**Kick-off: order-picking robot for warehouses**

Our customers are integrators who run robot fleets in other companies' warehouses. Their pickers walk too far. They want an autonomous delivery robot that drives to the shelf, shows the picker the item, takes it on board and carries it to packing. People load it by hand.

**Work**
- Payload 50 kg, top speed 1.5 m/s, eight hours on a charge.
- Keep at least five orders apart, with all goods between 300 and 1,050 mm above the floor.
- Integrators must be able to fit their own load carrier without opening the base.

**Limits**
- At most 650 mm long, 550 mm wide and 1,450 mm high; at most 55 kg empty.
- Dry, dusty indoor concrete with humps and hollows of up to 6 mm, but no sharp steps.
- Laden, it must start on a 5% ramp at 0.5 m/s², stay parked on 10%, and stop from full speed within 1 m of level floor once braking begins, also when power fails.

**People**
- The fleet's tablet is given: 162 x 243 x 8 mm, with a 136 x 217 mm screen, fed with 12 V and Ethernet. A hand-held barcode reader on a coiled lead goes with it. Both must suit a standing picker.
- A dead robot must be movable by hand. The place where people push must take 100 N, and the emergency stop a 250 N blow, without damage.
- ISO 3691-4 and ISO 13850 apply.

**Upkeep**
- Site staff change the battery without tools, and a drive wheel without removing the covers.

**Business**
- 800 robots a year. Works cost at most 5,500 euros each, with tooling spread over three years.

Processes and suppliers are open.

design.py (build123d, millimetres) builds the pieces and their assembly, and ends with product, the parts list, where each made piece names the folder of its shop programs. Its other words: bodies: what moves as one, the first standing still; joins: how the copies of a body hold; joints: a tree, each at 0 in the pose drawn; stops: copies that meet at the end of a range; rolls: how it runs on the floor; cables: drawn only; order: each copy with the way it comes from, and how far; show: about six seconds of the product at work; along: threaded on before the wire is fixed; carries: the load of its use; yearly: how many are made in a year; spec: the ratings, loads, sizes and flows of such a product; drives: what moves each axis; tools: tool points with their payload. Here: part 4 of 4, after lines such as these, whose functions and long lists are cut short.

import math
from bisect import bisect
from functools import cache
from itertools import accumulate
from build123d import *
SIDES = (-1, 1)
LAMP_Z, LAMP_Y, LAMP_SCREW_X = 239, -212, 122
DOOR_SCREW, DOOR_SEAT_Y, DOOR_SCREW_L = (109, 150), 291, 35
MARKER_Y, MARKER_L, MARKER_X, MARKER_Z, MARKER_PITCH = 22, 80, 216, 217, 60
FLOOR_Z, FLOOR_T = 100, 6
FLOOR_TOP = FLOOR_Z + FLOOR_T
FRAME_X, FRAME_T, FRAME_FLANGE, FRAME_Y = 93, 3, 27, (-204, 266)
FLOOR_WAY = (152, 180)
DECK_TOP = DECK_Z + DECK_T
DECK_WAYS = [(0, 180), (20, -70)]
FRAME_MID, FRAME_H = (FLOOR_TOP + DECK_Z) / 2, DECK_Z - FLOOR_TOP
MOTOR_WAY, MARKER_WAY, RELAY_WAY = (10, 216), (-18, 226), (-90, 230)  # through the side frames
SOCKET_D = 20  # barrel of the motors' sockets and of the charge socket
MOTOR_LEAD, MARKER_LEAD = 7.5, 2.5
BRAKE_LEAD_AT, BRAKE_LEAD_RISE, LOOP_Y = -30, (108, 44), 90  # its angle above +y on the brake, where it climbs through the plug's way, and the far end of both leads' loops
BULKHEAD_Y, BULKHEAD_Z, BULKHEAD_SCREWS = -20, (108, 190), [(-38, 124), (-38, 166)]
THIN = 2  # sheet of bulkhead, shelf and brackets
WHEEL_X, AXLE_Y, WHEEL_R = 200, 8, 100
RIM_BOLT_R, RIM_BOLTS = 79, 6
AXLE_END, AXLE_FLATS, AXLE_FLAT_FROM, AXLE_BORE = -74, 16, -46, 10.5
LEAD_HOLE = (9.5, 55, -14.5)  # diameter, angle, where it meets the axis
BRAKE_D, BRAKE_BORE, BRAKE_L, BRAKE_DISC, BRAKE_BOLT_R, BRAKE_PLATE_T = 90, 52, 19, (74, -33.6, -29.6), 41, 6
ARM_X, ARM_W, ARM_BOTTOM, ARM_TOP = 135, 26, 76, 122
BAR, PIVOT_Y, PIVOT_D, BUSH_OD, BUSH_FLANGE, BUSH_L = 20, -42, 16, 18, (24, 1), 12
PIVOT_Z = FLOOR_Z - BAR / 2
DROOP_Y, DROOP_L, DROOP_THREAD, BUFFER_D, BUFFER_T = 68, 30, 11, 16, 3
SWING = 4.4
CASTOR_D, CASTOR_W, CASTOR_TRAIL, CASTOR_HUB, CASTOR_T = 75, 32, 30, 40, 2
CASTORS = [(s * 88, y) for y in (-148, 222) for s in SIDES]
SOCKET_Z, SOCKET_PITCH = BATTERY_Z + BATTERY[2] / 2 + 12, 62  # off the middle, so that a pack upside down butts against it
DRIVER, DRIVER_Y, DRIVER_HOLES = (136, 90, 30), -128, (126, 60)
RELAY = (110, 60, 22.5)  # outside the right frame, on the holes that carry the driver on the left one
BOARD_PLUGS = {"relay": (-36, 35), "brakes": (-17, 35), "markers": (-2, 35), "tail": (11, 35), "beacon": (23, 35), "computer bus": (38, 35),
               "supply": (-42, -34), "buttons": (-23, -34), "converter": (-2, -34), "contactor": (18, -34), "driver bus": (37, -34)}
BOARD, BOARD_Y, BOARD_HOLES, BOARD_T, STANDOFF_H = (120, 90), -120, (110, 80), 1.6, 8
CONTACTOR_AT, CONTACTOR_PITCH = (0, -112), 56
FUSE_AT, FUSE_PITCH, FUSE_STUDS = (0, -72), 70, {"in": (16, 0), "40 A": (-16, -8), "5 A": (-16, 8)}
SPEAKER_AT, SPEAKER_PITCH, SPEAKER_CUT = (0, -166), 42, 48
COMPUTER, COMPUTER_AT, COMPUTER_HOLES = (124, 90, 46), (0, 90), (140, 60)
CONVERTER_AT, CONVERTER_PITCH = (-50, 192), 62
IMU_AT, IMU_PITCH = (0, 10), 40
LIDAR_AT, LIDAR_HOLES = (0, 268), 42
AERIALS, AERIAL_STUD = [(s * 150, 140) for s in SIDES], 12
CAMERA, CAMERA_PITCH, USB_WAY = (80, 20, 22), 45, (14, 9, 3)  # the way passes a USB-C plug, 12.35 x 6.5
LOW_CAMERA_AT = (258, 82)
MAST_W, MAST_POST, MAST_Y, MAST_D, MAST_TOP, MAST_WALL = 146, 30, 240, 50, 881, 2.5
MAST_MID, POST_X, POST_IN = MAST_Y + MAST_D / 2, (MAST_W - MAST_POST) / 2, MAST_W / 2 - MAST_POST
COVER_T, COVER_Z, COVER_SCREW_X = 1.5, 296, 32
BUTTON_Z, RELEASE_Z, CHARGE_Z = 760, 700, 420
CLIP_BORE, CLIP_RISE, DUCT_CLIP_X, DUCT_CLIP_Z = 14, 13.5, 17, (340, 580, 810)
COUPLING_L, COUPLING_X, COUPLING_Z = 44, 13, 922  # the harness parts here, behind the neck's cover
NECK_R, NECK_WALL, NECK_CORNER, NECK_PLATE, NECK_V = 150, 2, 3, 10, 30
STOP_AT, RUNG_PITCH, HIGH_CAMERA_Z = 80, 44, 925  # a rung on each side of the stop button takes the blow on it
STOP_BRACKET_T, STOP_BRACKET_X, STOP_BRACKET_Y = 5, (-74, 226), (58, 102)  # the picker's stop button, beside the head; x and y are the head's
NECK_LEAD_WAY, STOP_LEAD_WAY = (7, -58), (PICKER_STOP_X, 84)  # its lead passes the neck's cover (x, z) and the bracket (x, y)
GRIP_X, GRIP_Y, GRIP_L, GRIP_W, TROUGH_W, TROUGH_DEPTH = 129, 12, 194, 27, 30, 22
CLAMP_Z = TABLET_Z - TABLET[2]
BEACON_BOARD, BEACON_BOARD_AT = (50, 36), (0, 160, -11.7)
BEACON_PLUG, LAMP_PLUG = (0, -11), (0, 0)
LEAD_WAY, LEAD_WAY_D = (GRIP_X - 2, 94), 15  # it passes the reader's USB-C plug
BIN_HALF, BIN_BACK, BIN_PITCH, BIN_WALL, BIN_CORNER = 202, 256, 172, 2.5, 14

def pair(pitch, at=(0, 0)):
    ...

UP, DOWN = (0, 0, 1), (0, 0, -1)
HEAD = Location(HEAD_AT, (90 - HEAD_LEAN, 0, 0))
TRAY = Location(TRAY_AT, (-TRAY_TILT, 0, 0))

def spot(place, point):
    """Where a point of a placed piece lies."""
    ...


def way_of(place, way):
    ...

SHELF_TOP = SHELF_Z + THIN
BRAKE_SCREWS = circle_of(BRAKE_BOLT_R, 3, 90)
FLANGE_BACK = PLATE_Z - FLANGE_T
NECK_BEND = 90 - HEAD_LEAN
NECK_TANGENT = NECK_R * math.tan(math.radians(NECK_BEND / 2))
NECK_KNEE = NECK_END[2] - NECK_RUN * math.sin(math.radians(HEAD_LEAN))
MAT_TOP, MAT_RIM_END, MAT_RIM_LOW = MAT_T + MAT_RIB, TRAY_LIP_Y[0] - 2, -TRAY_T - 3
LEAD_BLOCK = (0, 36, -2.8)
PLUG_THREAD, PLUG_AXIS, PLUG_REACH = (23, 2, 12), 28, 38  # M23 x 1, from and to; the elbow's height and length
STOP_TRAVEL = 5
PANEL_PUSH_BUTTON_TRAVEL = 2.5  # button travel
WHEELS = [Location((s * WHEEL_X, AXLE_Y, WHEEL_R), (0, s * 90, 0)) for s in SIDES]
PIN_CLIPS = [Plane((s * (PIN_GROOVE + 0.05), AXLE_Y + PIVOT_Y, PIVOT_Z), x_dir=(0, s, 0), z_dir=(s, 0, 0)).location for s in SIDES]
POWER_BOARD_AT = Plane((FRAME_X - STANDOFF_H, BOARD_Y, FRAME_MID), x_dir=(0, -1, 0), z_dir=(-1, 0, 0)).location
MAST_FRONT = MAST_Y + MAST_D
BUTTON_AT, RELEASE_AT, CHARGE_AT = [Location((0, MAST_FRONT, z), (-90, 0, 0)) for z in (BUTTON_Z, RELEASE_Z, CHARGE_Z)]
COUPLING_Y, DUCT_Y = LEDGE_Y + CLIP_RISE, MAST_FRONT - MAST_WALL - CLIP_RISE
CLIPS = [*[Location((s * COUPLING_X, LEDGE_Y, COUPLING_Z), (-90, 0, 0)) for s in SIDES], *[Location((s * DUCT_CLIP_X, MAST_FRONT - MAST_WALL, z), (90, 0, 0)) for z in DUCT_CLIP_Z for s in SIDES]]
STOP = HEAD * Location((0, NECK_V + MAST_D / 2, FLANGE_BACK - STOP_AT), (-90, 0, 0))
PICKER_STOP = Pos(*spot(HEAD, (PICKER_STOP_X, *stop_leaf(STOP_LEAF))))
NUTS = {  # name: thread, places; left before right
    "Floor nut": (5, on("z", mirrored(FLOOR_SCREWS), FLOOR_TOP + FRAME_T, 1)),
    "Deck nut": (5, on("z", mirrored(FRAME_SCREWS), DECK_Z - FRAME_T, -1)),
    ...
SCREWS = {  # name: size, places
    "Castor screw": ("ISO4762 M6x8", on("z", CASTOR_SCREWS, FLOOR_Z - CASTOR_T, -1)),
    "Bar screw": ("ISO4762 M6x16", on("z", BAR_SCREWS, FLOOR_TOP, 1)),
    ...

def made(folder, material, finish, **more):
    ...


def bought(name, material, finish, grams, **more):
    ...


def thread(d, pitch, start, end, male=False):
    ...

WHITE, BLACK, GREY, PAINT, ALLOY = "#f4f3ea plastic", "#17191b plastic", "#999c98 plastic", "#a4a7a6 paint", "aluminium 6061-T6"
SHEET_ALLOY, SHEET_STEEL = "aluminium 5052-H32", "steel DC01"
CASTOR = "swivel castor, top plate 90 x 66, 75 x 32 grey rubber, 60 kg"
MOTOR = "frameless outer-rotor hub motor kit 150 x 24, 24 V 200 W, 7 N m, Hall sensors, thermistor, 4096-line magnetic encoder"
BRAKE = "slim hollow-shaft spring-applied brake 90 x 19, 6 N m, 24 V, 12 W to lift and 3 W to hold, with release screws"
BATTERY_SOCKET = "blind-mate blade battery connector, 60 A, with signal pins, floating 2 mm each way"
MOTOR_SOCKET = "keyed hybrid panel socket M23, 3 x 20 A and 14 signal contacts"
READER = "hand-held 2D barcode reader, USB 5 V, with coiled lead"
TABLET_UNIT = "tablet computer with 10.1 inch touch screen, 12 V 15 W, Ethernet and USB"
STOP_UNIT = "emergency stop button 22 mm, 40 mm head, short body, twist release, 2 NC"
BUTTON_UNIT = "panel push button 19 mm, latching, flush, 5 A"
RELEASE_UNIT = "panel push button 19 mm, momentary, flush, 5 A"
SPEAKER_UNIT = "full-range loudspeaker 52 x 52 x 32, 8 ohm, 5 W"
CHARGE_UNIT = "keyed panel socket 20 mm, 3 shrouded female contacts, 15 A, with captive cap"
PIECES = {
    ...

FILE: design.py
    "Wheel trim": made("wheel_trim", "ABS", "#b3221a plastic"),
    "Wheel cap": made("wheel_cap", "ABS", WHITE),
    "Rear band": made("rear_band", "PC-ABS", BLACK),
    "Front band": made("front_band", "PC-ABS", BLACK),
    "Tail lens": made("tail_lens", "PC", "#c41508 plastic"),
    "Top shell": made("top_shell", "ABS", WHITE),
    "Rear skirt": made("rear_skirt", "ABS", WHITE),
    "Front skirt": made("front_skirt", "ABS", WHITE),
    "Battery door": made("battery_door", "ABS", WHITE),
    "Door pad": made("door_pad", "foam", "black foam"),
    "Mast": made("mast", "aluminium 6063-T6", "#8d9194 paint"),
    "Mast cover": made("mast_cover", SHEET_ALLOY, "#ecebee paint"),
    "Neck foot": made("neck_foot", SHEET_ALLOY, "#8d9194 paint"),
    "Neck tube": made("neck_tube", "aluminium 6061-T4", "#8d9194 paint"),
    "Neck rung": made("neck_rung", SHEET_ALLOY, "#8d9194 paint"),
    "Neck flange": made("neck_flange", SHEET_ALLOY, "#8d9194 paint"),
    "Neck cover": made("neck_cover", SHEET_ALLOY, "#ecebee paint"),
    "Stop bracket": made("stop_bracket", SHEET_ALLOY, "#8d9194 paint"),
    "Head back": made("head_back", "PC-ABS", WHITE),
    "Head plate": made("head_plate", SHEET_ALLOY, "aluminium"),
    "Head front": made("head_front", "PC-ABS", WHITE),
    "Tablet gasket": made("tablet_gasket", "foam", "white foam"),
    "Tablet clamp": made("tablet_clamp", SHEET_ALLOY, "aluminium"),
    "Beacon lens": made("beacon_lens", "PC", "#eefaea plastic"),
    "Pedestal post": made("pedestal_post", ALLOY, "aluminium"),
    "Pedestal": made("pedestal", SHEET_STEEL, PAINT),
    "Carrier beam": made("carrier_beam", SHEET_STEEL, PAINT),
    "Tray": made("tray", SHEET_ALLOY, PAINT),
    "Mat": made("mat", "rubber EPDM", "#9b9c9a rubber"),
    "Red strip": made("label_strip", "PET", "#dc2f2c plastic"),
    "Yellow strip": made("label_strip", "PET", "#f3cd2e plastic"),
    "Blue strip": made("label_strip", "PET", "#2189d0 plastic"),
    "Code tag": made("code_tag", "PET", "white plastic"),
    "Power board": made("power_board", "FR4", "green"),
    "Lamp board": made("lamp_board", "FR4", "green"),
    "Beacon board": made("beacon_board", "FR4", "green"),
    "Floor grommet": bought("rubber grommet for a 30 mm hole, 30 x 24, 6 mm panel", "rubber", "black rubber", 4),
    "Deck grommet": bought("rubber grommet for a 30 mm hole, 30 x 24, 5 mm panel", "rubber", "black rubber", 4),
    "Frame grommet": bought("rubber grommet for an 8 mm hole, 8 x 5, 3 mm panel", "rubber", "black rubber", 0.5),
    "Relay grommet": bought("rubber grommet for a 16 mm hole, 16 x 12, 3 mm panel", "rubber", "black rubber", 1.5),
    "Motor socket": bought(MOTOR_SOCKET, "zinc", "nickel", 35, threads=[thread(SOCKET_D, 1, (0, 0, 0), (0, 0, -14), True), thread(PLUG_THREAD[0], 1, *[(0, 0, z) for z in PLUG_THREAD[1:]], True)]),
    "Motor socket nut": bought(MOTOR_SOCKET, "nickel brass", "nickel", 6, threads=[thread(SOCKET_D, 1, (0, 0, -FRAME_T), (0, 0, -FRAME_T - 4))]),
    "Motor plug": bought("keyed hybrid elbow plug M23, 3 x 20 A and 14 signal contacts", "PA6", "black plastic", 45, threads=[thread(PLUG_THREAD[0], 1, (0, 0, PLUG_THREAD[1] + 2), (0, 0, PLUG_THREAD[2]))]),
    "Cable clip": bought("self-adhesive cable clip 14 mm, foot 19 x 19", "PA6", "black plastic", 1.5),
    "Tablet coupling": bought("keyed inline plug and socket, 8 poles, Y-coded hybrid to IEC 61076-2-113, 12 V 6 A and Ethernet", "PA6", "black plastic", 14),
    "Stop coupling": bought("keyed inline plug and socket, 6 poles, A-coded, 30 V 2 A", "PA6", "black plastic", 12),
    "Cap grommet": bought("rubber grommet for a 6 mm hole, 6 x 3, 2.5 mm panel", "rubber", "black rubber", 0.2),
    "Castor plate": bought(CASTOR, "zinc steel", "zinc steel", 160),
    "Castor fork": bought(CASTOR, "zinc steel", "zinc steel", 200),
    "Castor wheel": bought(CASTOR, "rubber", "#77797c rubber", 115),
    "Bar dowel": {"bought": "ISO2338 4x12"},
    "Pin clip": {"bought": "DIN6799 12"},
    "Bush": bought("flanged plain bush 16 x 18 x 12, flange 24, plastic", "filled pa6 with solid lubricant", "dark grey plastic", 1.2),
    "Droop screw": bought("shoulder screw ISO 7379 8 x 30, M6", "alloy steel", "blackened steel", 19, threads=[thread(6, 1, (0, 0, -DROOP_L), (0, 0, -DROOP_L - DROOP_THREAD), True)]),
    "Buffer": bought("rubber washer 7.8 x 16 x 3", "rubber", "black rubber", 0.6),
    "Key": bought("parallel key DIN6885 A 4 x 4 x 10, steel C45", "steel C45", "bright steel", 1.15),
    "Stator": bought(MOTOR, "electrical steel M400-50A", "dark grey steel", 1000),
    "Winding": bought(MOTOR, "copper", "copper", 420),
    "Hall board": bought(MOTOR, "FR4", "green plastic", 5),
    "Encoder board": bought(MOTOR, "FR4", "green plastic", 6),
    "Magnet ring": bought(MOTOR, "neodymium magnet", "nickel", 255),
    "Encoder ring": bought(MOTOR, "bonded ferrite magnet", "black", 22),
    "Bearing inner ring": {"bought": "BEARING 6004"},
    "Bearing outer ring": {"bought": "BEARING 6004"},
    "Shaft seal": bought("rotary shaft seal 20 x 35 x 7, type A, nbr", "rubber", "black rubber", 10),
    "Sealing cap": bought("sealing cap EC 35 x 7, nbr", "rubber", "black rubber", 9),
    "Circlip": bought("shaft circlip DIN 471 20 x 1.2, groove 19 x 1.3", "spring steel", "blackened steel", 1.3, flexible=True),
    "Lead bush": bought("rubber cable sleeve 7.5 x 10.5 x 10, with collar", "rubber", "black rubber", 0.7),
    "Brake": bought(BRAKE, "mild steel S235", "zinc steel", 490, threads=[thread(4, 0.7, (x, y, AXLE_FLAT_FROM), (x, y, AXLE_FLAT_FROM + 8)) for x, y in BRAKE_SCREWS]),
    "Brake disc": bought(BRAKE, "resin-bonded friction material", "dark grey plastic", 25),
    "Battery": bought("LiFePO4 battery pack 25.6 V 30 Ah, 50 A, with protection board, thermistor and a charge port with its own 10 A fuse", "ABS", "#2b2f33 plastic", 6300),
    "Battery socket": bought(BATTERY_SOCKET, "PA6", "black plastic", 35),

    "Socket bush": bought(BATTERY_SOCKET, "stainless steel 303", "stainless steel", 1),
    "Door screw": bought("knurled thumb screw DIN 464 M5 x 35, with collar, head 20 x 11.5", "stainless steel 303", "stainless steel", 19, threads=[thread(5, 0.8, (0, 0, 0), (0, 0, -DOOR_SCREW_L), True)]),
    "Screw retainer": bought("retaining washer for M5, 8 x 0.8, nylon", "PA6", "white plastic", 0.03),
    "Fuse holder": bought("two-way fuse holder with a 40 A MIDI fuse and a 5 A blade fuse, 58 V", "PA6", "black plastic", 60),
    "Contactor": bought("DC contactor 50 A with mirror contact, coil 24 V 4 W", "PA6", "black plastic", 180),
    "Safety relay": bought("two-channel safety relay, wide-range supply 19 to 30 V DC, 3 W, cross-fault detection, instant and 1.5 s off-delayed contacts 6 A, monitored reset with feedback loop", "PA6", "yellow plastic", 230),
    "Wheel driver": bought("dual hub servo motor driver 24 V, 2 x 15 A, 30 A peak, CAN, 24 V quick-stop input", "aluminium", "black paint", 400),
    "Standoff": bought("male-female hexagon standoff M3 x 8 + 6, 5.5 across flats, brass", "brass", "brass", 1.78,
                       threads=[thread(3, 0.5, (0, 0, -0.75), (0, 0, -6), True), thread(3, 0.5, (0, 0, STANDOFF_H), (0, 0, STANDOFF_H - 6))]),
    "Speaker frame": bought(SPEAKER_UNIT, "zinc steel", "zinc steel", 67),
    "Speaker magnet": bought(SPEAKER_UNIT, "hard ferrite", "black ferrite", 37),
    "Speaker cone": bought(SPEAKER_UNIT, "paper", "black paper", 1.4, flexible=True),
    "Speaker terminals": bought(SPEAKER_UNIT, "tinned brass on fibre board", "tin", 0.4),
    "Computer": bought("embedded GPU computer, 12 V 20 W, with Wi-Fi, CAN, Ethernet, USB and audio amplifier", "aluminium", "black paint", 650),
    "Converter": bought("DC-DC converter 24 V to 12 V, 5 A", "aluminium", "aluminium", 90),
    "Inertial unit": bought("inertial measurement unit, six axes, USB 5 V", "aluminium", "#c0281e paint", 20),
    "Laser scanner": bought("2D laser scanner, 25 m, 12 V 3 W, Ethernet and a field output", "PC", "black plastic", 190),
    "Depth camera": bought("stereo depth camera, USB 5 V 2.5 W", "aluminium", "#303236 paint", 60, threads=[thread(3, 0.5, (x, y, 0), (x, y, 7)) for x, y in pair(CAMERA_PITCH)]),
    "Aerial": bought("Wi-Fi stub aerial 2.4 and 5 GHz, M6 stud", "ABS", "black plastic", 12, threads=[thread(6, 1, (0, 0, 0), (0, 0, -AERIAL_STUD), True)]),
    "Aerial nut": {"bought": "ISO4032 M6"},
    "Side marker": bought("LED side marker lamp, red, 24 V 0.5 W", "PC", "#c41508 plastic", 18, threads=[thread(3, 0.5, (0, y, z), (7, y, z)) for y, z in pair(MARKER_PITCH)]),
    "Power button body": bought(BUTTON_UNIT, "stainless steel 304", "stainless steel", 21.6, threads=[thread(19, 1, (0, 0, 0), (0, 0, -16), True)]),
    "Power button": bought(BUTTON_UNIT, "stainless steel 304", "stainless steel", 3.6),
    "Power button nut": bought(BUTTON_UNIT, "nickel brass", "nickel", 4.2, threads=[thread(19, 1, (0, 0, -2), (0, 0, -5))]),
    "Release button body": bought(RELEASE_UNIT, "stainless steel 304", "stainless steel", 21.6, threads=[thread(19, 1, (0, 0, 0), (0, 0, -16), True)]),
    "Release button": bought(RELEASE_UNIT, "stainless steel 304", "stainless steel", 3.6),
    "Release button nut": bought(RELEASE_UNIT, "nickel brass", "nickel", 4.2, threads=[thread(19, 1, (0, 0, -2), (0, 0, -5))]),
    "Charge socket": bought(CHARGE_UNIT, "PA6", "black plastic", 12, threads=[thread(SOCKET_D, 1, (0, 0, 0), (0, 0, -12), True)]),
    "Charge socket nut": bought(CHARGE_UNIT, "PA6", "black plastic", 1, threads=[thread(SOCKET_D, 1, (0, 0, -MAST_WALL), (0, 0, -MAST_WALL - 3))]),
    "Charge cap": bought(CHARGE_UNIT, "rubber", "black rubber", 2.5),
    "Stop button body": bought(STOP_UNIT, "PA6", "yellow plastic", 26, threads=[thread(22, 1.5, (0, 0, 0), (0, 0, -13), True)]),
    "Stop button": bought(STOP_UNIT, "PA6", "red plastic", 14),
    "Stop button nut": bought(STOP_UNIT, "PA6", "grey plastic", 4, threads=[thread(22, 1.5, (0, 0, -COVER_T), (0, 0, -COVER_T - 5))]),
    "Picker stop body": bought(STOP_UNIT, "PA6", "yellow plastic", 26, threads=[thread(22, 1.5, (0, 0, 0), (0, 0, -13), True)]),
    "Picker stop": bought(STOP_UNIT, "PA6", "red plastic", 14),
    "Picker stop nut": bought(STOP_UNIT, "PA6", "grey plastic", 4, threads=[thread(22, 1.5, (0, 0, -STOP_BRACKET_T), (0, 0, -STOP_BRACKET_T - 5))]),
    "Neck grommet": bought("rubber grommet for an 8 mm hole, 8 x 5, 1.5 mm panel", "rubber", "black rubber", 0.5),
    "Bracket grommet": bought("rubber grommet for an 8 mm hole, 8 x 5, 5 mm panel", "rubber", "black rubber", 0.5),
    "Bracket clip": bought("self-adhesive cable clip 14 mm, foot 19 x 19", "PA6", "black plastic", 1.5),
    "Tablet": bought(TABLET_UNIT, "aluminium", "#f2f2f0 plastic", 410),
    "Screen": bought(TABLET_UNIT, "glass", "#c3c6de plastic", 70),
    "Cradle magnet": {"bought": "MAGNET 10x3"},
    "Reader": bought(READER, "ABS", WHITE, 120),
    "Reader keeper": bought(READER, "zinc steel", "zinc steel", 5),
    "Reader nose": bought(READER, "TPE", "#a51a14 plastic", 12),
    "Reader window": bought(READER, "acrylic", "#200808 plastic", 2),
    "Reader key": bought(READER, "ABS", "#8f918f plastic", 2),
    "Reader boot": bought(READER, "TPU", WHITE, 6),
    "Reader lead": bought(READER, "TPU", WHITE, 25),
    "Reader anchor": bought(READER, "TPU", WHITE, 1.5),
    "Bin": bought("open-fronted stacking bin 405 x 300 x 185, polypropylene", "PP", GREY, 820),
    "Divider": bought("divider for stacking bin 300 x 185, polypropylene", "PP", GREY, 120),
    **{name: {"bought": f"CLINCH M{d}"} for name, (d, _) in NUTS.items()},
    **{name: {"bought": size} for name, (size, _) in SCREWS.items()},
}


def some(name, first=1, last=None):
    """Copies of a piece, by number; without numbers, all of one kind of screw or nut."""
    return [f"{name}-{k}" for k in range(first, (last or len((SCREWS | NUTS)[name][1])) + 1)]


def share(name, n, count):
    """The n-th set of so many copies."""
    return some(name, (n - 1) * count + 1, n * count)


def ones(names, n=1):
    return [f"{name}-{n}" for name in names.split(", ")]


def step(copies, way=None, travel=30):
    return {"put": copies, **({"from": list(way), "travel": travel} if way else {})}


def group(name, *steps):
    return {"group": name, "steps": list(steps)}


def back(way):
    return tuple(-v for v in way)


NOSE, TAIL, RIGHT, LEFT = (0, 1, 0), (0, -1, 0), (1, 0, 0), (-1, 0, 0)
FACE, FACE_UP, TRAY_UP, TRAY_OUT = way_of(HEAD, UP), way_of(HEAD, NOSE), way_of(TRAY, UP), way_of(TRAY, TAIL)
HANDS = [(1, "left", LEFT), (2, "right", RIGHT)]
CASTOR_NAMES = ["tail left", "tail right", "nose left", "nose right"]
BODIES, JOINTS, JOINS, STOPS, DRIVES, DRIVE_STEPS, WHEEL_GROUPS = {"frame": []}, [], [], [], [], [], []

# The wheels carry 51 % of the weight empty and 45 % laden. A laden stop at 1.25 m/s2 asks a friction of 0.36, and leaves every castor on the floor.
for n, hand, out in HANDS:
    side, inner, outer, arm, wheel = out[0], 2 * n - 1, 2 * n, f"{hand} arm", f"{hand} wheel"
    BODIES[arm] = [*ones("Swing arm, Axle clamp, Droop screw, Castor bracket, Castor plate, Axle, Key, Stator, Winding, Hall board, Encoder board, Circlip, Lead bush, Brake, Brake plate", n),
                   *[c for name in ("Bush", "Buffer", "Clamp screw", "Bracket screw", "Bearing inner ring") for c in share(name, n, 2)], *share("Brake screw", n, 3), *share("Castor screw", n, 4)]
    BODIES[wheel] = [*ones("Rim, Magnet ring, Tyre, Shaft seal, Sealing cap, Encoder ring, Brake disc, Wheel trim, Wheel cap", n), *share("Hub cover", n, 2), *share("Bearing outer ring", n, 2),
                     *share("Hub screw", n, 2 * RIM_BOLTS), *share("Trim screw", n, 3), *share("Cap grommet", n, 3)]
    JOINTS += [{"name": arm, "type": "hinge", "on": "frame", "moves": arm, "at": [side * ARM_X, AXLE_Y + PIVOT_Y, PIVOT_Z], "axis": RIGHT, "range": [-SWING, SWING], "holds_by": "load"},  # the floor sets it
               {"name": wheel, "type": "hinge", "on": arm, "moves": wheel, "at": [side * WHEEL_X, AXLE_Y, WHEEL_R], "axis": LEFT}]
    STOPS += [{"joint": arm, "at": SWING, "between": [f"Buffer-{inner}", "Floor plate-1"]}, {"joint": arm, "at": -SWING, "between": [f"Buffer-{outer}", "Floor plate-1"]}]
    DRIVES.append({"joint": wheel, "by": ones("Stator, Magnet ring", n), "rated": 7, "peak": 18, "speed": 860, "brake": True})  # 1.5 m/s; it speeds up at 0.5 m/s2 and brakes at 1.25, within 0.9 m
    JOINS += [[*ones("Stator, Axle", n), "press"], [*ones("Magnet ring, Rim", n), "glue"], [*ones("Tyre, Rim", n), "overmould"], *[[f"Wheel cap-{n}", grommet, "press"] for grommet in share("Cap grommet", n, 3)],
              [f"Encoder ring-{n}", f"Hub cover-{inner}", "glue"], [f"Shaft seal-{n}", f"Hub cover-{inner}", "press"], [f"Sealing cap-{n}", f"Hub cover-{outer}", "press"], [*ones("Lead bush, Axle", n), "press"],
              [f"Buffer-{inner}", f"Swing arm-{n}", "glue"], [f"Buffer-{outer}", f"Droop screw-{n}", "glue"], [f"Bar dowel-{n}", "Pivot bar-1", "press"]]
    for k in (inner, outer):
        JOINS += [[*ones("Bearing outer ring, Hub cover", k), "press"], [f"Bush-{k}", f"Swing arm-{n}", "press"]]
    WHEEL_GROUPS += [
        group(f"{hand} rotor", step([f"Rim-{n}"]), {"put": [f"Tyre-{n}"], "in_place": "poured"}, step([f"Magnet ring-{n}"], out, 45)),
        group(f"{hand} inner cover", step([f"Hub cover-{inner}"]), step(ones("Bearing inner ring, Bearing outer ring", inner), out, 20), step([f"Encoder ring-{n}"], out, 20)),
        group(f"{hand} outer cover", step([f"Hub cover-{outer}"]), step(ones("Bearing inner ring, Bearing outer ring", outer), back(out), 20)),
        group(f"{hand} stator", step([f"Axle-{n}"]), step([f"Key-{n}"], (0, 0, -side), 10), step(ones("Stator, Winding, Hall board, Encoder board", n), out, 50)),
        group(f"{hand} brake", step(ones("Brake, Brake disc", n)), step([f"Brake plate-{n}"], back(out), 10), step(share("Brake screw", n, 3), back(out), 15)),
        group(f"{hand} trim", step([f"Wheel trim-{n}"]), step(share("Cap grommet", n, 3), out, 10)),
        group(wheel, step([f"@{hand} rotor"]), step([f"@{hand} inner cover"], back(out), 20), step(share("Hub screw", inner, RIM_BOLTS), back(out), 20),
              step([f"@{hand} stator"], out, 110),  # the axle runs in the inner bearing before the magnets reach the stator
              step([f"@{hand} outer cover"], out, 30), step(share("Hub screw", outer, RIM_BOLTS), out, 20), step([f"Circlip-{n}"], out, 12), step([f"Sealing cap-{n}"], out, 12),
              step([f"Shaft seal-{n}"], back(out), 55), step([f"@{hand} brake"], back(out), 55), step([f"Lead bush-{n}"], back(out), 15),
              step([f"@{hand} trim"], out, 15), step(share("Trim screw", n, 3), out, 15), step([f"Wheel cap-{n}"], out, 15)),
        group(arm, step([f"Swing arm-{n}"]), step([f"Bush-{inner}"], LEFT, 15), step([f"Bush-{outer}"], RIGHT, 15), step([f"Buffer-{inner}"], UP, 10)),
        group(f"{hand} tail castor", step([f"Castor bracket-{n}"]), step(ones("Castor plate, Castor fork, Castor wheel", n), DOWN, 20), step(share("Castor screw", n, 4), DOWN, 110)),
        group(f"{hand} droop stop", step([f"Droop screw-{n}"]), step([f"Buffer-{outer}"], DOWN, 45)),
        group(f"{hand} marker", step([f"Marker bracket-{n}"]), step([f"Side marker-{n}"], out, 10), step(share("Marker screw", n, 2), back(out), 12))]
    DRIVE_STEPS += [step([f"@{arm}"], out, 60), step([f"Pin clip-{n}"], back(way_of(PIN_CLIPS[n - 1], NOSE)), 20), step([f"@{hand} droop stop"], UP, 45),
                    step([f"@{hand} tail castor"], DOWN, 30), step(share("Bracket screw", n, 2), UP, 25),
                    step([f"@{wheel}"], DOWN, 110), step([f"Axle clamp-{n}"], DOWN, 20), step(share("Clamp screw", n, 2), DOWN, 30), step([f"Motor plug-{n}"], out, 15)]

for n, (name, (x, y), carrier) in enumerate(zip(CASTOR_NAMES, CASTORS, ("left arm", "right arm", "frame", "frame")), 1):
    BODIES[f"{name} fork"], BODIES[f"{name} castor"] = [f"Castor fork-{n}"], [f"Castor wheel-{n}"]
    JOINTS += [{"name": f"{name} swivel", "type": "hinge", "on": carrier, "moves": f"{name} fork", "at": [x, y, FLOOR_Z], "axis": UP},
               {"name": f"{name} castor", "type": "hinge", "on": f"{name} fork", "moves": f"{name} castor", "at": [x, y - CASTOR_TRAIL, CASTOR_D / 2], "axis": LEFT}]

for name, place, travel in (("Stop button", STOP, STOP_TRAVEL), ("Picker stop", PICKER_STOP, STOP_TRAVEL), ("Power button", BUTTON_AT, PANEL_PUSH_BUTTON_TRAVEL), ("Release button", RELEASE_AT, PANEL_PUSH_BUTTON_TRAVEL)):
    BODIES[name.lower()] = [f"{name}-1"]
    JOINTS.append({"name": name.lower(), "type": "slide", "on": "frame", "moves": name.lower(), "at": spot(place, (0, 0, 0)), "axis": way_of(place, DOWN), "range": [0, travel], "holds_by": [f"{name} body-1", f"{name}-1"]})

CLINCHED = {  # sheet: its nuts, and the side that they are pressed in from
    "Side frame-1": [(share("Floor nut", 1, 3), UP), (share("Deck nut", 1, 4), DOWN), (ones("Door nut, Shelf nut", 1), TAIL), (some("Driver nut"), LEFT)],
    "Side frame-2": [(share("Floor nut", 2, 3), UP), (share("Deck nut", 2, 4), DOWN), (ones("Door nut, Shelf nut", 2), TAIL), (some("Relay nut"), LEFT)],
    "Bulkhead-1": [(share("Bulkhead nut", 1, 2), RIGHT), (share("Bulkhead nut", 2, 2), LEFT), (some("Socket nut"), NOSE)],
    "Shelf-1": [(some("Unit nut"), DOWN)],
    "Carrier beam-1": [(share("Beam nut", 1, 2), RIGHT), (share("Beam nut", 2, 2), LEFT), (some("Tray nut"), back(TRAY_UP))],
}
JOINS += [[nut, sheet, "press"] for sheet, sets in CLINCHED.items() for copies, _ in sets for nut in copies]


def with_nuts(sheet):
    return [step([sheet]), *[step(copies, way, 8) for copies, way in CLINCHED[sheet]]]


STRIPS = ones("Red strip, Yellow strip, Blue strip")
JOINS += [[f"Neck tube-{n}", f"Neck {part}", "weld"] for n in (1, 2) for part in ("foot-1", "rung-1", "rung-2", "flange-1")]  # TIG
JOINS += [["Tail lens-1", "Rear band-1", "glue"], ["Beacon lens-1", "Head front-1", "glue"], ["Tablet gasket-1", "Head front-1", "glue"], ["Mat-1", "Tray-1", "rests"],
          *[[magnet, *hold] for magnet in some("Cradle magnet", 1, 2) for hold in (("Head front-1", "glue"), ("Reader keeper-1", "magnet"))], ["Bin-1", "Mat-1", "rests"], ["Bin-2", "Bin-1", "rests"], ["Bin-3", "Bin-2", "rests"]]
JOINS += [[copy, base, "glue"] for copies, base in ((some("Battery glide", 1, 2), "Floor plate-1"), (some("Battery glide", 3, 4), "Shelf-1"), (some("Door pad", 1, 2), "Battery door-1"),
                                                    (some("Cable clip", 1, 2), "Mast cover-1"), (some("Cable clip", 3, len(CLIPS)), "Mast-1"), (["Bracket clip-1"], "Stop bracket-1")) for copy in copies]  # self-adhesive
JOINS += [["Tablet coupling-1", "Cable clip-1", "clamp"], ["Stop coupling-1", "Cable clip-2", "clamp"], ["Charge cap-1", "Charge socket-1", "press"], *[[*ones("Screw retainer, Door screw", n), "press"] for n in (1, 2)]]
for n, strip in enumerate(STRIPS, 1):
    JOINS += [[f"Divider-{n}", f"Bin-{n}", "rests"], [strip, f"Bin-{n}", "glue"], *[[tag, strip, "glue"] for tag in share("Code tag", n, 2)]]

ORDER = [
    group("neck", step(["Neck foot-1"]), step(some("Neck tube", 1, 2), UP), step(some("Neck rung", 1, 2), FACE_UP, 60), step(["Neck flange-1"], FACE)),
    *WHEEL_GROUPS,
    group("pivot bar", step(["Pivot bar-1"]), step(some("Bar dowel", 1, 2), UP, 12)),
    group("left frame", *with_nuts("Side frame-1"), step(["Frame grommet-1", "Motor socket-1"], LEFT, 20), step(["Motor socket nut-1"], RIGHT, 20), step(["Wheel driver-1"], RIGHT), step(some("Driver screw"), RIGHT, 35)),
    group("right frame", *with_nuts("Side frame-2"), step(["Frame grommet-2", "Relay grommet-1", "Motor socket-2"], RIGHT, 20), step(["Motor socket nut-2"], LEFT, 20), step(["Safety relay-1"], RIGHT),
          step(some("Relay screw"), RIGHT), step(some("Standoff", 1, 4), LEFT, 15), step(["Power board-1"], LEFT), step(some("Board screw"), LEFT, 15)),
    group("bulkhead", *with_nuts("Bulkhead-1"), step(["Battery socket-1", *some("Socket bush", 1, 2)], TAIL), step(some("Socket screw"), TAIL, 20)),
    group("door", step(["Battery door-1"]), step(some("Door pad", 1, 2), TAIL, 10), step(some("Door screw", 1, 2), NOSE, 45), step(some("Screw retainer", 1, 2), TAIL, 15)),
    *[group(name.lower(), step([f"Cable clip-{n}"]), step([f"{name}-1"], UP)) for n, name in enumerate(("Tablet coupling", "Stop coupling"), 1)],
    group("beam", *with_nuts("Carrier beam-1")),
    group("shelf", *with_nuts("Shelf-1"), step(ones("Computer, Converter, Inertial unit, Laser scanner"), UP), step(some("Unit screw"), UP, 50), step(some("Battery glide", 3, 4), DOWN, 10)),
    group("low camera", step(["Camera bracket-1"]), step(["Depth camera-1"], NOSE, 15), step(share("Camera screw", 1, 2), TAIL, 12)),
    group("deck", step(["Deck-1"]), step(some("Deck grommet", 1, 2), UP, 15), step(some("Pedestal post", 1, 2), UP, 15), step(some("Post screw"), DOWN, 20), step(some("Aerial", 1, 2), UP, 15),
          step(some("Aerial nut", 1, 2), DOWN, 15), step(["@left marker", "@right marker"], UP, 60), step(some("Marker bracket screw"), UP, 15), step(["Mast-1"], UP), step(some("Mast screw"), DOWN),
          step(some("Cable clip", 3, len(CLIPS)), TAIL, 50)),
    group("tail lamp", step(["Rear band-1"]), step(["Tail lens-1"], TAIL), step(["Lamp board-1"], NOSE), step(some("Lamp screw"), NOSE, 20)),
    group("neck cover", step(["Neck cover-1"]), step(["Neck grommet-1"], FACE_UP, 15), step(["Depth camera-2"], NOSE, 15), step(share("Camera screw", 2, 2), TAIL, 12), step(ones("Stop button body, Stop button"), FACE_UP, 40), step(["Stop button nut-1"], back(FACE_UP), 35)),
    group("stop bracket", step(["Stop bracket-1"]), step(["Bracket grommet-1"], FACE, 15), step(["Bracket clip-1"], back(FACE), 10), step(ones("Picker stop body, Picker stop"), UP, 40), step(["Picker stop nut-1"], DOWN, 35)),
    group("head front", step(["Head front-1"]), step(some("Cradle magnet", 1, 2), back(FACE), 10), step(["Beacon board-1"], back(FACE)), step(some("Beacon screw"), back(FACE), 15), step(["Beacon lens-1"], FACE_UP),
          step(["Tablet gasket-1"], back(FACE)), step(ones("Tablet, Screen"), back(FACE)), step(["Tablet clamp-1"], back(FACE)), step(some("Tablet screw"), back(FACE), 15),
          step(ones("Reader, Reader keeper, Reader nose, Reader window, Reader key, Reader boot, Reader lead, Reader anchor"), FACE, 40)),
    *[group(f"bin {n}", step([f"Bin-{n}"]), step([f"Divider-{n}"], TRAY_UP, 190), step([strip], TRAY_OUT, 10), step(share("Code tag", n, 2), TRAY_OUT, 10)) for n, strip in enumerate(STRIPS, 1)],
    step(["Floor plate-1"]),
    step(["Floor grommet-1"], UP, 15), step(some("Battery glide", 1, 2), UP, 10),
    step(["@pivot bar"], DOWN, 20), step(some("Bar screw"), UP),
    step(["@low camera"], DOWN, 20), step(some("Camera bracket screw"), DOWN, 12),
    step(ones("Speaker frame, Speaker magnet, Speaker cone, Speaker terminals"), DOWN, 110), step(some("Speaker screw"), DOWN, 110),
    step(ones("Contactor, Fuse holder"), UP), step(some("Bay screw"), UP, 50),
    step(["@left frame"], UP), step(["@right frame"], UP), step(some("Floor screw"), DOWN, 110),
    *[step(ones("Castor plate, Castor fork, Castor wheel", n), DOWN, 20) for n in (3, 4)], step(some("Castor screw", 9), DOWN, 110),
    step(["@bulkhead"], UP, 150), step(some("Bulkhead screw", 1, 2), LEFT, 12), step(some("Bulkhead screw", 3, 4), RIGHT, 12),
    *DRIVE_STEPS,
    step(["@deck"], UP, 140), step(some("Deck screw"), UP, 15),
    step(["@tail lamp"], TAIL, 260), step(["Front band-1"], NOSE, 260), step(some("Band screw"), UP, 12),
    step(["Top shell-1"], UP, 700), step(some("Shell screw"), DOWN, 20),
    step(["Rear skirt-1"], TAIL, 180), step(["Front skirt-1"], NOSE, 210), step(some("Skirt screw"), DOWN, 12),
    {"put": ["@shelf"], "path": [[0, 7, 0], [0, 0, -56], [0, 340, 0]]}, step(some("Shelf screw"), NOSE, 45),  # through the door, as in service
    step(["Battery-1"], NOSE, 340), step(["@door"], NOSE, 60),
    step(ones("Power button body, Power button"), NOSE, 40), step(ones("Release button body, Release button"), NOSE, 40), step(ones("Charge socket, Charge cap"), NOSE, 20),
    step(ones("Power button nut, Release button nut, Charge socket nut"), TAIL, 50),
    step(["Mast cover-1"], TAIL), step(some("Mast cover screw", 1, 6), TAIL, 12),
    step(["@neck"], UP, 250), step(some("Neck screw"), UP), step(some("Mast cover screw", 7, 8), back(FACE_UP), 12), step(["@tablet coupling", "@stop coupling"], NOSE, 50),
    step(["@neck cover"], FACE_UP, 60), step(share("Neck cover screw", 1, 2), NOSE, 12), step(some("Neck cover screw", 3), FACE_UP, 12),
    step(["@stop bracket"], back(FACE)), step(some("Stop bracket screw"), back(FACE), 15),
    step(["Head back-1"], FACE), step(["Head plate-1"], FACE), step(some("Head bolt"), FACE, 15), step(["@head front"], FACE, 40), step(some("Head screw"), back(FACE), 20),
    step(["Pedestal-1"], UP), step(some("Pedestal screw"), UP, 20),
    {"put": ["@beam"], "path": [[0, 0, 8], [0, -20, 0], [0, 0, 60]]}, step(some("Beam screw", 1, 2), LEFT, 12), step(some("Beam screw", 3, 4), RIGHT, 12),
    step(["Tray-1"], TRAY_UP), step(some("Tray screw"), TRAY_UP, 60), step(["Mat-1"], TRAY_UP),
    *[step([f"@bin {n}"], TRAY_OUT, 360) for n in (1, 2, 3)],
]


def cable(d, finish, corners, body="frame", fixed=0, bend=3.4):
    """A cable along straight runs, bent at each corner. Its first runs (fixed) ride on the body named, the rest on the frame."""
    points = [Vector(c) for c in corners]
    ways = [(b - a).normalized() for a, b in zip(points, points[1:])]
    through = [(points[0], ways[0], 0)]
    for k, (p, a, b) in enumerate(zip(points[1:], ways, ways[1:])):
        reach = bend * d * math.tan(math.radians(a.get_angle(b)) / 2)
        through += [(p - a * reach, a, k), (p + b * reach, b, k + 1)]
    through.append((points[-1], ways[-1], len(ways) - 1))
    return {"d": d, "finish": finish, "through": [[body if run < fixed else "frame", list(p), list(way)] for p, way, run in through]}


def plug(name, out, aside=0):
    """Where a lead meets the power board, and a corner so far in front of it."""
    return [spot(POWER_BOARD_AT, (BOARD_PLUGS[name][0] + aside, BOARD_PLUGS[name][1], z)) for z in (BOARD_T, out)]


def up_the_mast(x, y, top):
    return [(x, 205, DECK_TOP + 19), (x, y, DECK_TOP + 19), (x, y, top)]


def to_coupling(side, x, y):
    """Up the mast in the clips of one side, so far from their middle, and into the coupling."""
    return [*up_the_mast(side * DUCT_CLIP_X + x, DUCT_Y + y, DUCT_CLIP_Z[-1] + 14), *[(side * COUPLING_X + x, COUPLING_Y + (y + 2.5) / 2, z) for z in (MAST_TOP - 10, COUPLING_Z - COUPLING_L / 2)]]


def from_coupling(side, x, y, end):
    """Round the neck in three easy corners, and on along its upper run to a depth of the head."""
    x, y = side * COUPLING_X + x, COUPLING_Y + y
    radius, rise = NECK_R + y - MAST_MID, NECK_KNEE - NECK_TANGENT
    reach = radius / math.cos(math.radians(NECK_BEND / 6))
    turns = [math.radians(NECK_BEND * k / 6) for k in (1, 3, 5)]
    return [(x, y, COUPLING_Z + COUPLING_L / 2), *[(x, MAST_MID - NECK_R + reach * math.cos(t), rise + reach * math.sin(t)) for t in turns], spot(HEAD, (x, NECK_V + y - MAST_MID, end))]


def through_deck(way, dx, dy, low):
    return [(DECK_WAYS[way][0] + dx, DECK_WAYS[way][1] + dy, z) for z in (low, DECK_TOP + (24 if way == 0 else 19))]


def in_head(*points):
    return [spot(HEAD, p) for p in points]


PORT_Y, PORT_Z = COMPUTER_AT[1] + COMPUTER[1] / 2 - 8, SHELF_TOP + 9
SOCKET_IN, PLUG_X = FRAME_X + FRAME_T - 14, FRAME_X + FRAME_T + PLUG_AXIS
RELAY_X, RELAY_TOP = FRAME_X + FRAME_T + 16, FRAME_MID + RELAY[1] / 2 + 8
COMPUTER_BACK = COMPUTER_AT[1] - COMPUTER[1] / 2
TERMINAL_X, TERMINAL_HIGH, TERMINAL_LOW = 22 - FRAME_X, FRAME_MID + DRIVER[1] / 2 + 4, FRAME_MID - DRIVER[1] / 2 - 4
SOCKET_BACK, FUSE_TOP, CONTACTOR_TOP = BULKHEAD_Y - THIN - 16, FLOOR_TOP + 30, FLOOR_TOP + 52
RED, DARK, PALE = "red rubber", "black rubber", "grey rubber"
CORES = [(-1, RED), (1, DARK)]


def fuse(stud, z=FUSE_TOP):
    return (FUSE_AT[0] + FUSE_STUDS[stud][0], FUSE_AT[1] + FUSE_STUDS[stud][1], z)


def motor_lead(side, hand):
    """From the stator through the axle, and in a slack loop to its plug."""
    slope, meets = math.tan(math.radians(LEAD_HOLE[1])), LEAD_HOLE[2] + 1.1
    inside = [LEAD_BLOCK, (0, (LEAD_BLOCK[2] - meets) * slope, LEAD_BLOCK[2]), (0, -1.4, meets - 1.4 / slope), (0, 0, AXLE_END + 12), (0, 0, AXLE_END - 25)]
    return cable(MOTOR_LEAD, DARK, [*[spot(WHEELS[side > 0], p) for p in inside], (side * (WHEEL_X + AXLE_END - 25), AXLE_Y, 160), (side * PLUG_X, LOOP_Y, 160), (side * PLUG_X, LOOP_Y, MOTOR_WAY[1]),
                                    (side * PLUG_X, MOTOR_WAY[0] + PLUG_REACH, MOTOR_WAY[1])], f"{hand} arm", 5, 3.1)


def brake_lead(side, hand):
    """Under the swing arm and up on its inboard side, as the motor's lead runs, so that the wheel comes away with both leads and their plug."""
    way, (x, y) = Vector(0, 1, 0).rotate(Axis.X, BRAKE_LEAD_AT), BRAKE_LEAD_RISE
    start, turn = [Vector(side * (WHEEL_X + AXLE_FLAT_FROM + 6), AXLE_Y, WHEEL_R) + way * (BRAKE_D / 2 + out) for out in (0, 20)]
    beside = side * (PLUG_X + 6)
    return cable(3.5, PALE, [start, turn, (side * x, y, turn.Z), (side * x, y, 145), (beside, LOOP_Y, 145), (beside, LOOP_Y, MOTOR_WAY[1]), (beside, MOTOR_WAY[0] + PLUG_REACH, MOTOR_WAY[1])], f"{hand} arm", 3)


def to_relay(dy, x):
    """Through the right frame, and down into a terminal of the safety relay."""
    return [(x, RELAY_WAY[0] + dy, RELAY_WAY[1]), (RELAY_X, RELAY_WAY[0] + dy, RELAY_WAY[1]), (RELAY_X, RELAY_WAY[0] + dy, RELAY_TOP)]


# Rails, all:
#   25.6 V battery, 40 A fuse, 6 mm2: contactor, then the wheel driver (each motor takes 7 A at rated torque, 18 A at peak). Each motor's lead holds three phases of 1.5 mm2 and the screened
#   Hall, encoder and thermistor wires; it ends with the brake's lead in one keyed plug.
#   25.6 V logic, 5 A fuse at the battery, 1 mm2, through the power button: 12 V converter (2.4 A); 3.3 V for the board's controller; by a 0.3 A fuse tail lamp, side markers and beacon (0.15 A);
#   by a 2 A fuse the safety relay, and through its delayed contacts the contactor's coil (0.16 A), the driver's precharge and both brakes (1 A to lift, 0.25 A to hold).
#   The closed contacts of both stop buttons, in series, are the relay's two channels. Its instant contact opens the driver's quick-stop input, and the motors brake into the battery; 1.5 s later contactor and
#   brakes drop, whatever the controller does. It restarts only on a reset from the screen, and only if the contactor's mirror contact shows it open. The computer runs on.
#   The scanner's field output opens the quick-stop input too, and so does the board's controller when the computer's heartbeat fails. Astern, where no sensor looks, it creeps at 0.3 m/s and sounds a warning.
#   12 V 5 A from the converter: computer, and through it the laser scanner and the tablet (Ethernet and supply in one cable).
#   5 V USB from the computer: both depth cameras and the inertial unit; from the tablet: the reader. CAN links computer, power board and wheel driver.
#   29.2 V 6 A from the charge socket to the battery's fused charge port; the charger's plug grounds the third contact, which keeps the contactor open and the brakes on.
# Cables in the base end in plugs and are tied every 150 mm; these plugs and ties are left out
CABLES = [
    cable(4.5, RED, [(16, SOCKET_BACK, SOCKET_Z + 6), fuse("in", SOCKET_Z + 6), fuse("in")]),
    cable(4.5, RED, [fuse("40 A"), fuse("40 A", 178), (-11, CONTACTOR_AT[1], 178), (-11, CONTACTOR_AT[1], CONTACTOR_TOP)]),
    cable(4.5, RED, [(11, CONTACTOR_AT[1], CONTACTOR_TOP), (11, CONTACTOR_AT[1], 188), (-48, -146, 188), (-48, -146, TERMINAL_LOW), (TERMINAL_X, -146, TERMINAL_LOW)]),
    cable(4.5, DARK, [(-16, SOCKET_BACK, SOCKET_Z - 4), (-16, -55, SOCKET_Z - 4), (-50, -62, 150), (-50, -110, TERMINAL_LOW), (TERMINAL_X, -110, TERMINAL_LOW)]),
    cable(2.5, RED, [*plug("supply", 45, -2), (10, FUSE_AT[1] + 8, 150), fuse("5 A", 150), fuse("5 A")]),
    cable(2.5, DARK, [*plug("supply", 20, 2), (62, -54, SOCKET_Z - 4), (4, -54, SOCKET_Z - 4), (4, SOCKET_BACK, SOCKET_Z - 4)]),
    cable(4, PALE, [*plug("contactor", 26), (46, CONTACTOR_AT[1], 132), (22, CONTACTOR_AT[1], 132)]),
    *[lead(out[0], hand) for _, hand, out in HANDS for lead in (motor_lead, brake_lead)],
    cable(MOTOR_LEAD, DARK, [(-SOCKET_IN, *MOTOR_WAY), (-43, *MOTOR_WAY), (-43, -101, TERMINAL_HIGH), (TERMINAL_X, -101, TERMINAL_HIGH)]),
    cable(MOTOR_LEAD, DARK, [(SOCKET_IN, *MOTOR_WAY), (45, *MOTOR_WAY), (45, -36, MOTOR_WAY[1]), (-25, -60, MOTOR_WAY[1]), (-25, -155, TERMINAL_HIGH), (TERMINAL_X, -155, TERMINAL_HIGH)]),
    *[cable(3, PALE, [*plug("brakes", 26 - 4 * s, 2.5 * s), (s * 58, -45, 211), (s * 62, MOTOR_WAY[0] - 6, 211), (s * SOCKET_IN, MOTOR_WAY[0] - 6, 211)]) for s in SIDES],
    cable(4, PALE, [*plug("relay", 24), (61, -118, 200), (61, -122, RELAY_WAY[1] + 4), *to_relay(2.5, 61)]),
    cable(3, PALE, [*plug("driver bus", 30), (40, -160, 170), (-40, -168, 170), (-45, -168, TERMINAL_LOW), (TERMINAL_X, -168, TERMINAL_LOW)]),
    cable(3, PALE, [*plug("computer bus", 36), (32, -30, PORT_Z), (32, COMPUTER_BACK, PORT_Z)]),
    *[cable(2.5, colour, [*plug("converter", 30, 2 * s - 2), (55, -108 - 2 * s, 196 + 1.5 * s), *[(x, y, 204 + 1.5 * s) for x, y in ((-34, -40), (-42, 0), (-83, 34), (-83, 150), (-68, CONVERTER_AT[1] - 22))]]) for s, colour in CORES],
    *[cable(2.5, colour, [(2 * s - 44, y, PORT_Z) for y in (CONVERTER_AT[1] - 22, PORT_Y)]) for s, colour in CORES],
    cable(3, DARK, [(0, IMU_AT[1] + 12, PORT_Z), (0, COMPUTER_BACK, PORT_Z)]),
    cable(2.5, PALE, [(3, SPEAKER_AT[1] + 22.5, FLOOR_Z + 19.5), (3, SPEAKER_AT[1] + 22.5, 210), (-32, -20, PORT_Z + 1), (-32, COMPUTER_BACK, PORT_Z + 1)]),
    cable(4.5, "blue rubber", [(22, PORT_Y, PORT_Z), (22, 205, PORT_Z), (8, 222, PORT_Z), (8, LIDAR_AT[1] - 27, PORT_Z)]),
    cable(2.5, PALE, [*plug("computer bus", 24, 3), (56, -40, 208), (56, 20, PORT_Z), (82, 40, PORT_Z), (82, 200, PORT_Z), (60, LIDAR_AT[1], PORT_Z), (27, LIDAR_AT[1], PORT_Z)]),
    *[cable(2, DARK, [(x, y, DECK_TOP - AERIAL_STUD), (x, y, 225), (0.75 * x, 110, 225), (math.copysign(COMPUTER[0] / 2, x), 110, 225)]) for x, y in AERIALS],
    cable(3.5, DARK, [(44, PORT_Y, PORT_Z), (44, 160, PORT_Z), (62, FLOOR_WAY[1], 225), (*FLOOR_WAY, 225), (*FLOOR_WAY, 86), (0, 160, LOW_CAMERA_AT[1]), (0, *LOW_CAMERA_AT)]),
    cable(3.5, DARK, [(0, PORT_Y, PORT_Z), *through_deck(0, 0, 5, PORT_Z), (-DUCT_CLIP_X, 225, DECK_TOP + 19), *up_the_mast(-DUCT_CLIP_X, DUCT_Y + 3, DUCT_CLIP_Z[-1] + 14)[1:], (0, 268, MAST_TOP - 10), (0, 268, HIGH_CAMERA_Z),
                      (0, MAST_FRONT, HIGH_CAMERA_Z)]),
    cable(5.5, "blue rubber", [(-22, PORT_Y, PORT_Z), (-22, 150, PORT_Z), *through_deck(0, -4, -3, PORT_Z), (-DUCT_CLIP_X, 220, DECK_TOP + 19), *to_coupling(-1, 0, -2.5)[1:]]),
    cable(5.5, "blue rubber", from_coupling(-1, 0, 0, CLAMP_Z)),
    cable(4, PALE, [*to_relay(-2.5, 60)[::-1], *through_deck(1, 4, 4, RELAY_WAY[1]), *to_coupling(1, 0, -2.5)]),
    cable(4, PALE, [*from_coupling(1, 0, 2, FLANGE_BACK - STOP_AT - 30), spot(STOP, (7, 8, -24))]),
    cable(4, PALE, [spot(STOP, (NECK_LEAD_WAY[0], -8, -24)), *in_head(*[(x, y, NECK_LEAD_WAY[1]) for x, y in ((NECK_LEAD_WAY[0], 31), (NECK_LEAD_WAY[0], STOP_LEAD_WAY[1]), STOP_LEAD_WAY)], (*STOP_LEAD_WAY, -21))]),
    *[cable(1.6, colour, [*plug("beacon", 35 + s, s), *through_deck(1, 4 + s, -4 + s, 213 + s), *to_coupling(1, s, 2.5)]) for s, colour in CORES],
    *[cable(1.6, colour, [*from_coupling(1, s, -2, -23 + s), *in_head(*[(s, BEACON_BOARD_AT[1] + BEACON_PLUG[1], z) for z in (-23 + s, BEACON_BOARD_AT[2])])]) for s, colour in CORES],
    cable(4, PALE, [*plug("buttons", 42), (43, -90, 200), *through_deck(1, -4, -4, 215), *up_the_mast(0, 255, RELEASE_Z - 1.4)]),
    cable(3.5, PALE, [(0, 255, RELEASE_Z + 1.4), (0, 255, BUTTON_Z - 1.4)]),
    cable(1.6, PALE, [*plug("buttons", 36, 8), (49, -98, 200), *through_deck(1, 0, -8, 215), *up_the_mast(-3, 281, CHARGE_Z - SOCKET_D / 2)]),
    cable(4.5, RED, [(0, SOCKET_BACK, SOCKET_Z + 6), (0, DECK_WAYS[1][1] + 4, SOCKET_Z + 6), (8, DECK_WAYS[1][1] + 4, 200), *through_deck(1, -4, 4, 230), *up_the_mast(3, 281, CHARGE_Z - SOCKET_D / 2)]),
    cable(4.5, DARK, [(8, SOCKET_BACK, SOCKET_Z + 6), (8, DECK_WAYS[1][1] + 8, SOCKET_Z + 6), *through_deck(1, 0, 8, 230), *up_the_mast(8, 281, CHARGE_Z - 6)]),
    *[cable(1.6, colour, [*plug("tail", 40 + s, s), (25, -185, 225 + s), (0, -190, LAMP_Z + s), (0, LAMP_Y + BOARD_T, LAMP_Z + s)]) for s, colour in CORES],
    *[cable(MARKER_LEAD, PALE, [*plug("markers", 18 - 4 * s, 2 * s), (62, -45, MARKER_WAY[1]), (s * 66, MARKER_WAY[0] - 12 * (s < 0), MARKER_WAY[1]), (s * 82, *MARKER_WAY), (s * 150, *MARKER_WAY),
                                (s * 190, MARKER_Y, MARKER_Z + 1), (s * MARKER_X, MARKER_Y, MARKER_Z + 1)]) for s in SIDES],
    cable(2.5, "white rubber", in_head((LEAD_WAY[0] - 7, LEAD_WAY[1] - 2, -27), (104, LEAD_WAY[1] - 10, -27), (88, 72, -24), (55, 55, -24), (55, 55, CLAMP_Z))),
]

product = {
    "name": "Order-picking robot",
    "yearly": 800,
    "pieces": PIECES,
    "bodies": BODIES,
    "joins": JOINS,
    "joints": JOINTS,
    "stops": STOPS,
    "drives": DRIVES,
    "rolls": {"along": NOSE, "wheels": [[f"{hand} wheel", f"Tyre-{n}"] for n, hand, _ in HANDS] + [[f"{name} castor", f"Castor wheel-{n}"] for n, name in enumerate(CASTOR_NAMES, 1)]},
    "tools": [{"on": "Tray-1", "at": spot(TRAY, (0, BIN_BACK / 2, MAT_TOP)), "payload_kg": 50}],
    "carries": [{"on": some("Bin", 1, 3), "newtons": 490}],
    "cables": CABLES,
    "order": ORDER,
    "show": [{"move": {"power button": PANEL_PUSH_BUTTON_TRAVEL}, "seconds": 0.3}, {"light": True, "seconds": 0.3}, {"move": {"roll": 900}, "seconds": 2.7},
             {"move": {f"{name} swivel": 180 for name in CASTOR_NAMES}, "seconds": 0.6}, {"move": {"roll": 700}, "seconds": 1.3},
             {"move": {f"{name} swivel": 0 for name in CASTOR_NAMES}, "seconds": 0.6}, {"move": {"roll": 1000}, "seconds": 1.5}],
    "spec": {"grams": 50300,
             "size": [580, 482, 1310], "volts": 25.6, "watts": 90, "run_hours": 8,
             "loads": [{"on": "Stop button body-1", "newtons": 250, "way": back(FACE_UP), "at": spot(STOP, (0, 0, 9))},
                       {"on": "Picker stop body-1", "newtons": 250, "way": DOWN, "at": spot(PICKER_STOP, (0, 0, 9))},
                       {"on": "Head front-1", "newtons": 100, "way": NOSE, "at": spot(HEAD, (-150, GRIP_Y, 0))}]},
}
